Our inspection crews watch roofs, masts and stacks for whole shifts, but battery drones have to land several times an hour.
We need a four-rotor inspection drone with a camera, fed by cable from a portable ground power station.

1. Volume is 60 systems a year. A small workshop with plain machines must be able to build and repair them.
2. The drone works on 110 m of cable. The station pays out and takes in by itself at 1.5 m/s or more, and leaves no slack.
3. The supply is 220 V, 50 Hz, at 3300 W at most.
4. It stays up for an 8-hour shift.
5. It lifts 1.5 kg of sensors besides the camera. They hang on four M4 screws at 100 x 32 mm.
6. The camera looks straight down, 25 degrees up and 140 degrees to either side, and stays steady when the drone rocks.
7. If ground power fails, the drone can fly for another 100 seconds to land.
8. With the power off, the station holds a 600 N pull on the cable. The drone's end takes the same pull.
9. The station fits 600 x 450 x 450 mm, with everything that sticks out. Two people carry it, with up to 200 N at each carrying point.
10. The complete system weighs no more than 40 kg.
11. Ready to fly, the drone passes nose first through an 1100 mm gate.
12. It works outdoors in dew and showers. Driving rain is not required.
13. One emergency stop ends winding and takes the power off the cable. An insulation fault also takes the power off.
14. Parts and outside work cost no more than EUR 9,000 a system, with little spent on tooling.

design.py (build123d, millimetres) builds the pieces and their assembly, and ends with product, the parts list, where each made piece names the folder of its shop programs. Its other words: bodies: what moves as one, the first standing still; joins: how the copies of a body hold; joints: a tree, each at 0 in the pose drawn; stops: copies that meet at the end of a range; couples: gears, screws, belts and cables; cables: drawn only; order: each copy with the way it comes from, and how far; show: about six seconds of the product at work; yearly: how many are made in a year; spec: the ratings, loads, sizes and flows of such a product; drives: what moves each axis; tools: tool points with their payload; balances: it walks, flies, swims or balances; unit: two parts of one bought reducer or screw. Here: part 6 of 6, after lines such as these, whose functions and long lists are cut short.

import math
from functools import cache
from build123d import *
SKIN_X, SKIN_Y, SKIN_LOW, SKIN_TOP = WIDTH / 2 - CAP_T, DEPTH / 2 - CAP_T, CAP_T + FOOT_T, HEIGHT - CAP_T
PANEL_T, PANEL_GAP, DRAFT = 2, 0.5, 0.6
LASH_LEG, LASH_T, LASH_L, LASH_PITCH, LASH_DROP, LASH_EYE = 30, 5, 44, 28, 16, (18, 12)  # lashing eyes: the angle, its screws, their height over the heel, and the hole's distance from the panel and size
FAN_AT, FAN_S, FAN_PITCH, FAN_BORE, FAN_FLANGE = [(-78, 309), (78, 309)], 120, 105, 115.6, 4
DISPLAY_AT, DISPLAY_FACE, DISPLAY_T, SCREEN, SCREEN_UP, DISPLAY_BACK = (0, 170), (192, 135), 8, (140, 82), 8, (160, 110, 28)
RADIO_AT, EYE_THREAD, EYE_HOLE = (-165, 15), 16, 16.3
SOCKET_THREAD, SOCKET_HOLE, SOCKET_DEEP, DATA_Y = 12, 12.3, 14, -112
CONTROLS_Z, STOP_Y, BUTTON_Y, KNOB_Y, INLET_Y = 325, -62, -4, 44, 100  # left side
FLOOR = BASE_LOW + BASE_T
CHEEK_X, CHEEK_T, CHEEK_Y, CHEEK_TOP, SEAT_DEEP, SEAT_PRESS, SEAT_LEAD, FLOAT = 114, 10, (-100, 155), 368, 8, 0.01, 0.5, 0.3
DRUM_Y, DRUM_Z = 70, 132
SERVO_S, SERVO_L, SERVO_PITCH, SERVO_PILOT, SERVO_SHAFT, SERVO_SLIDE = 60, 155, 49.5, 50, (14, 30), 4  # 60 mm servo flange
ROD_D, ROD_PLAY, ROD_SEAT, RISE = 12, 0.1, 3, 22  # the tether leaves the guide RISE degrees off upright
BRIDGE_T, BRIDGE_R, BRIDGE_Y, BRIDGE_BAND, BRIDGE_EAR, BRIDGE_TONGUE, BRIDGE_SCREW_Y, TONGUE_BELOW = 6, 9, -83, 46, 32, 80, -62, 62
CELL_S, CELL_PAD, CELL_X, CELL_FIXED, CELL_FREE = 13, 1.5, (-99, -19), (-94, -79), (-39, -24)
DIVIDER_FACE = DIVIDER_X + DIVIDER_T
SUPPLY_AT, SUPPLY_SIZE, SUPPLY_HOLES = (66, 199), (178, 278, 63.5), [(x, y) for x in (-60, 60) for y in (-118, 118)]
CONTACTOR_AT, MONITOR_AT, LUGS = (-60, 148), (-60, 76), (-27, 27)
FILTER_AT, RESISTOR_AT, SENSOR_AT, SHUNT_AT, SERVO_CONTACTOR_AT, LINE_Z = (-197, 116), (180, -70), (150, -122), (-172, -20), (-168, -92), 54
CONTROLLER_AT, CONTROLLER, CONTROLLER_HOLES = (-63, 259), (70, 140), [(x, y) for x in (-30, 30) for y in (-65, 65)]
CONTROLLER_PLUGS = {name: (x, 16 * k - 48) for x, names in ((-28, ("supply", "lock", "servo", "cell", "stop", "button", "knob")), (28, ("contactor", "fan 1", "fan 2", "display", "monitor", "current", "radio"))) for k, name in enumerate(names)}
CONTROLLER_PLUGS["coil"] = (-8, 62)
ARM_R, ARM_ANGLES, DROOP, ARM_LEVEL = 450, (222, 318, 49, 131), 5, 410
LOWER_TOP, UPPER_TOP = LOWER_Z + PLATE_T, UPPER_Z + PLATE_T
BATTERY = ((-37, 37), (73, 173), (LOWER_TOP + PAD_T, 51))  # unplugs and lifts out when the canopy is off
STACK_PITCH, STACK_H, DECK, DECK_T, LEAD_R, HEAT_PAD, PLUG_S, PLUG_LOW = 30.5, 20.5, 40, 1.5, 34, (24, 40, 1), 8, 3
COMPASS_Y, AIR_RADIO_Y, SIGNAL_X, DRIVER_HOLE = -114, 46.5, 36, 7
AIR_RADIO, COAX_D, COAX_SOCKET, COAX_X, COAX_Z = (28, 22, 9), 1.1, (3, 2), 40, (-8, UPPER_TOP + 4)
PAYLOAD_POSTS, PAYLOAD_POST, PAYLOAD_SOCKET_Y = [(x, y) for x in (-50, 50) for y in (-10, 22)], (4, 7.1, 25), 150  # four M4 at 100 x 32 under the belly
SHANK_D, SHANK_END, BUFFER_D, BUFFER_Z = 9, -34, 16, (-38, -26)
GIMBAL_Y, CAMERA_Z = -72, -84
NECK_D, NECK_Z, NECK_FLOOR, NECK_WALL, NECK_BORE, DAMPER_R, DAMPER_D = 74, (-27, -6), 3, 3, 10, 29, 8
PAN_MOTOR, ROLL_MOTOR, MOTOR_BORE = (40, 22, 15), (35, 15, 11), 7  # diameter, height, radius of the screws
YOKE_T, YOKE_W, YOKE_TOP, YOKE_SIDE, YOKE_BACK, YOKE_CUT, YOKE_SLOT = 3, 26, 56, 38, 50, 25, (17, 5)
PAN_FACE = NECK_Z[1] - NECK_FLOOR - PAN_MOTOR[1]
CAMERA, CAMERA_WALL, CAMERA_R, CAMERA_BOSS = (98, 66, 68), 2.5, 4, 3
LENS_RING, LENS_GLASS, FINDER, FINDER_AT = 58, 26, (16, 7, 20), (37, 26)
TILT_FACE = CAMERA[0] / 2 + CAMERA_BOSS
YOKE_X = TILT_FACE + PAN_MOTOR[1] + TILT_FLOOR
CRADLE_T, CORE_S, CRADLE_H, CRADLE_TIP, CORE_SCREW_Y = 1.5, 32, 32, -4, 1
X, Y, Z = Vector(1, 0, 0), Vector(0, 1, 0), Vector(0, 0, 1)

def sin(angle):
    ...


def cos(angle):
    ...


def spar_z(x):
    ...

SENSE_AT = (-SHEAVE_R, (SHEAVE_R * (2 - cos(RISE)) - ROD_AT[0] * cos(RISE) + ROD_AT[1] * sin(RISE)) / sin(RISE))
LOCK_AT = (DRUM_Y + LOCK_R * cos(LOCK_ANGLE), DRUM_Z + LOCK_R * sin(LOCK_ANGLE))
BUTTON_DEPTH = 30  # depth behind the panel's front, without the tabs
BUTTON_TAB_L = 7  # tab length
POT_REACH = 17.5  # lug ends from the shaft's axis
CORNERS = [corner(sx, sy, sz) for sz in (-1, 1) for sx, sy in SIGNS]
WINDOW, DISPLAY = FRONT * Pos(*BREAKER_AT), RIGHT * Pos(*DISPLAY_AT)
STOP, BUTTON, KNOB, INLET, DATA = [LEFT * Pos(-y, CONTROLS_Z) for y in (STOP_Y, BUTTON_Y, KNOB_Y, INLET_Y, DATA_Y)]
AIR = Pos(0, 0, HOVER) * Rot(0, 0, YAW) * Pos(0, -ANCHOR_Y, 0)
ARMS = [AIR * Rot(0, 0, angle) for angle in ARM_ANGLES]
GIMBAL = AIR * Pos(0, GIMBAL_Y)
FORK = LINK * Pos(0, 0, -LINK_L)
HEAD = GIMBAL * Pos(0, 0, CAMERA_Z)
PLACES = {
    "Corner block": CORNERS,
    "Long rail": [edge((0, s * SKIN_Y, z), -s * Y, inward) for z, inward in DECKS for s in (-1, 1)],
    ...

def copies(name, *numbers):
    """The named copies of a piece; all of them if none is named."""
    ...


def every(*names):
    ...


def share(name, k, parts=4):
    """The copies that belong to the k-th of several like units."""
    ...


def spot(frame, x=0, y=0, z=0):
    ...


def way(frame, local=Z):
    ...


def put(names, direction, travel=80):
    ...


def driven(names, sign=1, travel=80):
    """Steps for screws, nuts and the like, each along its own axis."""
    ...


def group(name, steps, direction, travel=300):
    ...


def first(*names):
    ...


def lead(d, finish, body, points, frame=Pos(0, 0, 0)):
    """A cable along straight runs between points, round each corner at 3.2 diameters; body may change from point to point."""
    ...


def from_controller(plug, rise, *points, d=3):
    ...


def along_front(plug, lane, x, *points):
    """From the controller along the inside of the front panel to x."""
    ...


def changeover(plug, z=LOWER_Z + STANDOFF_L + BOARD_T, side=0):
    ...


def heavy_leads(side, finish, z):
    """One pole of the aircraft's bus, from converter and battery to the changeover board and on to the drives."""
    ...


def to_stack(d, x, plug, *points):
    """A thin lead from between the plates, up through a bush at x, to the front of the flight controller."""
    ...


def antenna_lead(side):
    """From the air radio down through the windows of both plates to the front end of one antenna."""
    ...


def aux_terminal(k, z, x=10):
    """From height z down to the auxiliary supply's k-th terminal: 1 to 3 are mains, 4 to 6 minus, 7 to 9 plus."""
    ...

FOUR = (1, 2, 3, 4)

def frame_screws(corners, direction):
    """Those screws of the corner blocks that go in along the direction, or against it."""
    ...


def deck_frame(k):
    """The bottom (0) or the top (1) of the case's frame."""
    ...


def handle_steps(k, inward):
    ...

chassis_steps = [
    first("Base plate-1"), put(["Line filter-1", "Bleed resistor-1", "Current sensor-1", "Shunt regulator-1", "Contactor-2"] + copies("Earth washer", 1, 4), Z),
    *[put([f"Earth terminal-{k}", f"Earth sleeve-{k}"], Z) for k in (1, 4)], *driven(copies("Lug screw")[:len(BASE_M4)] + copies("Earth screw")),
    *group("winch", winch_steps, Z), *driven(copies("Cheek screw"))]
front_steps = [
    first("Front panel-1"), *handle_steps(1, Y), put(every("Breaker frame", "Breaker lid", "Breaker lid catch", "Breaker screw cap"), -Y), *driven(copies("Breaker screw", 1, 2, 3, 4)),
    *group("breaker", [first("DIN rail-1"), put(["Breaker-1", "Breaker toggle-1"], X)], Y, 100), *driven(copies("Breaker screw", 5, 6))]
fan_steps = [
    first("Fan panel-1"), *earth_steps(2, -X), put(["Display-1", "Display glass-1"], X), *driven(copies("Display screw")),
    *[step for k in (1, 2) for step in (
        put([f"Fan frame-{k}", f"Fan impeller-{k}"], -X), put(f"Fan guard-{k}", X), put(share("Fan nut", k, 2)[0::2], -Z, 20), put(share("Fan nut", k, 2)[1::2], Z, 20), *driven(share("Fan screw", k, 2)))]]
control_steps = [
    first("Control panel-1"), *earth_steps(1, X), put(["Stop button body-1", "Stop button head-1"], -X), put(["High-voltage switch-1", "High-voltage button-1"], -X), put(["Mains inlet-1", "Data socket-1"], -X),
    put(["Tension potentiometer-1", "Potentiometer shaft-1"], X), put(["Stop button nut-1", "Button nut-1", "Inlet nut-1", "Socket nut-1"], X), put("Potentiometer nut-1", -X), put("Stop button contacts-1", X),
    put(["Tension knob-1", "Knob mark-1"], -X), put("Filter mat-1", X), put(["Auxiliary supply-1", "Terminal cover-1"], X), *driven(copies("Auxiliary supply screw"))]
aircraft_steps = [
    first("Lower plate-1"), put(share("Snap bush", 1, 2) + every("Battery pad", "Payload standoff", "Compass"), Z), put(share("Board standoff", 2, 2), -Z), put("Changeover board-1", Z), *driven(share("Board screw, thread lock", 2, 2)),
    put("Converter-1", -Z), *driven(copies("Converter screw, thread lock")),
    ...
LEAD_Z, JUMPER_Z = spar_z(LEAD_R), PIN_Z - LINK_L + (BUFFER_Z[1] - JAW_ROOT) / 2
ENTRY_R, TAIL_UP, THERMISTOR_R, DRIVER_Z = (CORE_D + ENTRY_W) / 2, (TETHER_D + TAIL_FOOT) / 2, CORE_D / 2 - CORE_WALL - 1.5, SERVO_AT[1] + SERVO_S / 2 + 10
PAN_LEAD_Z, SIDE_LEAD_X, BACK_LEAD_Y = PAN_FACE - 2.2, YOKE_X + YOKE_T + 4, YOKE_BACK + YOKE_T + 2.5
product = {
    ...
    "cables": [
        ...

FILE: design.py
        lead(3, "black plastic", "station", [(SERVO_CONTACTOR_AT[0], SERVO_CONTACTOR_AT[1] + 19.5, FLOOR + 41), (-182, SHUNT_AT[1] - 5, FLOOR + 41), (-182, SHUNT_AT[1] - 5, FLOOR + 30)]),  # the coil's way back
        lead(3, "grey plastic", "station", [(150, CONTACTOR_AT[0] + 19.5, CONTACTOR_AT[1]), (150, SUPPLY_AT[0] - SUPPLY_SIZE[0] / 2, CONTACTOR_AT[1])]),  # the main supply's enable input
        lead(4, "blue plastic", "station", [(RADIO_AT[0] - EYE_THREAD / 2, RADIO_AT[1], 384), (-205, RADIO_AT[1], 384), (-205, DATA_Y, 370), (-205, DATA_Y, CONTROLS_Z), spot(DATA, z=-SOCKET_DEEP)]),
        along_front("supply", 0, -190, (-190, -84, 289), *aux_terminal(6.5, 289, 14)),
        along_front("lock", 1, -183, (-183, 148, 200), (-163, 148, LOCK_AT[1]), (-163, LOCK_AT[0] + 15, LOCK_AT[1])),
        along_front("servo", 2, 90, (90, DRUM_Y + 14, DRIVER_Z), (SERVO_L - CHEEK_X, DRUM_Y + 14, DRIVER_Z)),
        along_front("cell", 3, -86, (-86, BRIDGE_Y + 8, 285), (-86, BRIDGE_Y + 8, SENSE_AT[1] - CELL_S / 2)),
        along_front("stop", 4, -172, (-172, STOP_Y + 8, CONTROLS_Z - 8), spot(STOP, -8, -8, -47)),
        along_front("button", 5, -160, (-160, BUTTON_Y, CONTROLS_Z), spot(BUTTON, z=-BUTTON_DEPTH - BUTTON_TAB_L)),
        along_front("knob", 6, -150, (-150, KNOB_Y, CONTROLS_Z - POT_REACH + 1), spot(KNOB, 0, 1 - POT_REACH, -PANEL_T - 3.8)),
        along_front("coil", 7, -143, (-143, -20, 300), (-215, DRUM_Y, 230), (-215, DRUM_Y, DRUM_Z + 27)),
        from_controller("contactor", 22, (162, CONTACTOR_AT[0], 186), (162, CONTACTOR_AT[0], CONTACTOR_AT[1] + 19.5)),
        *[from_controller(f"fan {k}", 66, (206, y, 236), (231, y, 236), (231, y, z - FAN_S / 2), d=2) for k, (y, z) in zip((1, 2), FAN_AT)],
        from_controller("display", 62, (202, -35, 200), spot(DISPLAY, -35, 30, -DISPLAY_BACK[2])),
        from_controller("monitor", 56, (196, -40, 110), (196, -50, MONITOR_AT[1] + 11), (DIVIDER_FACE + 30, -50, MONITOR_AT[1] + 11)),
        from_controller("current", 42, (182, -108, CONTROLLER_AT[1] + CONTROLLER_PLUGS["current"][1]), (182, -108, 100), (SENSOR_AT[0], -108, 100), (SENSOR_AT[0], -108, FLOOR + 48)),
        from_controller("radio", 22, (162, -35, 382), (60, 30, 382), (-130, 30, 382), (-140, RADIO_AT[1], 358), (*RADIO_AT, 358), (*RADIO_AT, SKIN_TOP - 16)),
        *[lead(5, "black rubber", "aircraft", [(LEAD_R, 0, UPPER_TOP + PLUG_LOW), (LEAD_R, 0, LEAD_Z), (ARM_R - 29, 0, spar_z(ARM_R - 29))], arm) for arm in ARMS],
        *heavy_leads(-1, "red plastic", 43), *heavy_leads(1, "black plastic", 37),
        lead(1.6, "grey plastic", "aircraft", [(13, 19, 66), (13, 30, 66), (20, 48, 56.5), (20, 82, 56.5), (20, 82, BATTERY[2][1])], AIR),
        to_stack(2, SIGNAL_X + 1.5, 11, changeover("sense"), changeover("sense", 30)),
        to_stack(1.2, SIGNAL_X - 1.5, 6, (26.9, GIMBAL_Y, 40)),
        to_stack(1.6, -SIGNAL_X - 1.5, -11, (0, COMPASS_Y, LOWER_TOP + 3), (0, COMPASS_Y, 20)),
        lead(1.6, "grey plastic", "aircraft", [(0, 11, 75), (0, 28, 75), (0, 28, 64.5), (0, 19, 64.5)], AIR),
        lead(1.6, "grey plastic", "aircraft", [(8, 19, 65), (8, 42, 65), (8, 42, UPPER_TOP + AIR_RADIO[2])], AIR),
        antenna_lead(-1), antenna_lead(1),
        lead(2, "grey plastic", "aircraft", [changeover("payload"), changeover("payload", 29), (-19, -56, 29), (-19, -24, 29), (-36, 1, 24), (-36, 1, -3), (-36, 130, -3), (-3.5, PAYLOAD_SOCKET_Y - 3.5, -3)], AIR),
        to_stack(2, 1.5 - SIGNAL_X, -6, (0, GIMBAL_Y, NECK_Z[1] - NECK_FLOOR), (0, GIMBAL_Y, 26)),
        lead(2, "grey plastic", ["aircraft"] + ["pan"] * 9, [
            (0, 0, NECK_Z[1] - NECK_FLOOR), (0, 0, PAN_LEAD_Z), (0, 24, PAN_LEAD_Z), (0, 33, PAN_FACE + 1.5), (0, BACK_LEAD_Y, PAN_FACE + 1.5), (0, BACK_LEAD_Y, CAMERA_Z),
            (YOKE_X - YOKE_CUT + 2, BACK_LEAD_Y, CAMERA_Z), (SIDE_LEAD_X, YOKE_BACK - YOKE_CUT + 2, CAMERA_Z), (SIDE_LEAD_X, 0, CAMERA_Z), (YOKE_X - 8, 0, CAMERA_Z)], GIMBAL),
        lead(2, "grey plastic", "tilt", [(TILT_FACE, 1.5, -1), (36, 1.5, -1), (ROLL_MOTOR[0] / 2 + 0.1, 26, -1)], HEAD),
        lead(2, "grey plastic", "tilt", [(TILT_FACE, 0, 1.5), (FINDER_AT[0], 0, 1.5), (FINDER_AT[0], 0, FINDER_AT[1]), (FINDER_AT[0], FINDER[2] - CAMERA[1] / 2 - 1, FINDER_AT[1])], HEAD),
        lead(2, "grey plastic", ["tilt", "tilt", "roll", "roll"], [(TILT_FACE, -1.5, -1), (34, -1.5, -1), (34, -15, -1), (CORE_S / 2, -15, -1)], HEAD)],
    "order": [
        *deck_frame(0), put(copies("Corner post"), Z, 400), *frame_screws(range(4), Z), put("Bottom panel-1", -Z), *group("chassis", chassis_steps, Z, 400), *driven(copies("Base screw")),
        *group("top frame", deck_frame(1), Z), *frame_screws(range(4, 8), Z),
        put(every("Long lid seal", "Cross lid seal"), Z), *group("lid", [first("Top panel-1"), put("Ground radio-1", Z), put("Fairlead-1", -Z), put("Tether wiper-1", -Z), *driven(every("Eye nut", "Fairlead screw", "Drain fitting"))], Z),
        *group("front", front_steps, -Y), *group("back", [first("Back panel-1"), *handle_steps(2, -Y)], Y), *driven(copies("Panel screw, thread lock")), *driven(copies("Cap spacer"), -1),
        *[put(f"Corner cap-{k + 1}", way(c, Vector(-1, -1, -1).normalized())) for k, c in enumerate(CORNERS)], *driven(copies("Cap screw, thread lock")), put(copies("Foot pad"), -Z),
        *[put(share("Lashing eye", k, 2), out) for k, out in ((1, -Y), (2, Y))], *driven(copies("Lashing screw, thread lock")),
        *group("fan side", fan_steps, X), *group("control side", control_steps, -X), *driven(copies("Cover screw")), *group("aircraft", aircraft_steps, Z)],
    "show": [
        {"move": {"drum": 360 * k, "pan": pan, "tilt": tilt, "roll": roll, **{f"rotor {n}": 1800 * t for n in FOUR}, "fan 1": 720 * t, "fan 2": 720 * t, "drive fan": 720 * t, "guide sheave": 1000 * k, "sensing sheave": -1000 * k,
                  **{f"roller {n}": 1700 * k * (-1) ** n for n in FOUR}}, "seconds": 1.5, "steady": True}
        for t, (k, pan, tilt, roll) in enumerate(((-1, -70, 30, 0), (-1.2, 100, 80, 25), (1, 40, 20, -25), (0, 0, 0, 0)), 1)],
    "spec": {
        "grams": 33000,  # 29 kg for the station with its tether, and an estimate of 4 kg for the aircraft
        "volts": 220, "watts": 3300, "use": "outdoor",  # the case is vented and drained, not sealed against driving rain
        "loads": [{"on": "Fork terminal-1", "newtons": 600, "way": [0, 0, -1], "at": spot(FORK, z=SHANK_END)}, *[{"joint": f"handle {k}", "newtons": 200} for k in (1, 2)],
                  # A strap at 45 degrees that holds the tether's 600 N alone
                  {"on": "Lashing eye-1", "newtons": 850, "way": [0, -cos(45), -sin(45)], "at": spot(PLACES["Lashing eye"][0], 0, -LASH_DROP, LASH_EYE[0])},
                  # What the tether's 600 N put on the two sheaves
                  {"on": "Sheave-1", "newtons": 995, "way": [0, cos(45 - RISE / 2), sin(45 - RISE / 2)]}, {"on": "Sheave-2", "newtons": 230, "way": [0, -cos(RISE / 2), sin(RISE / 2)]}]},
}
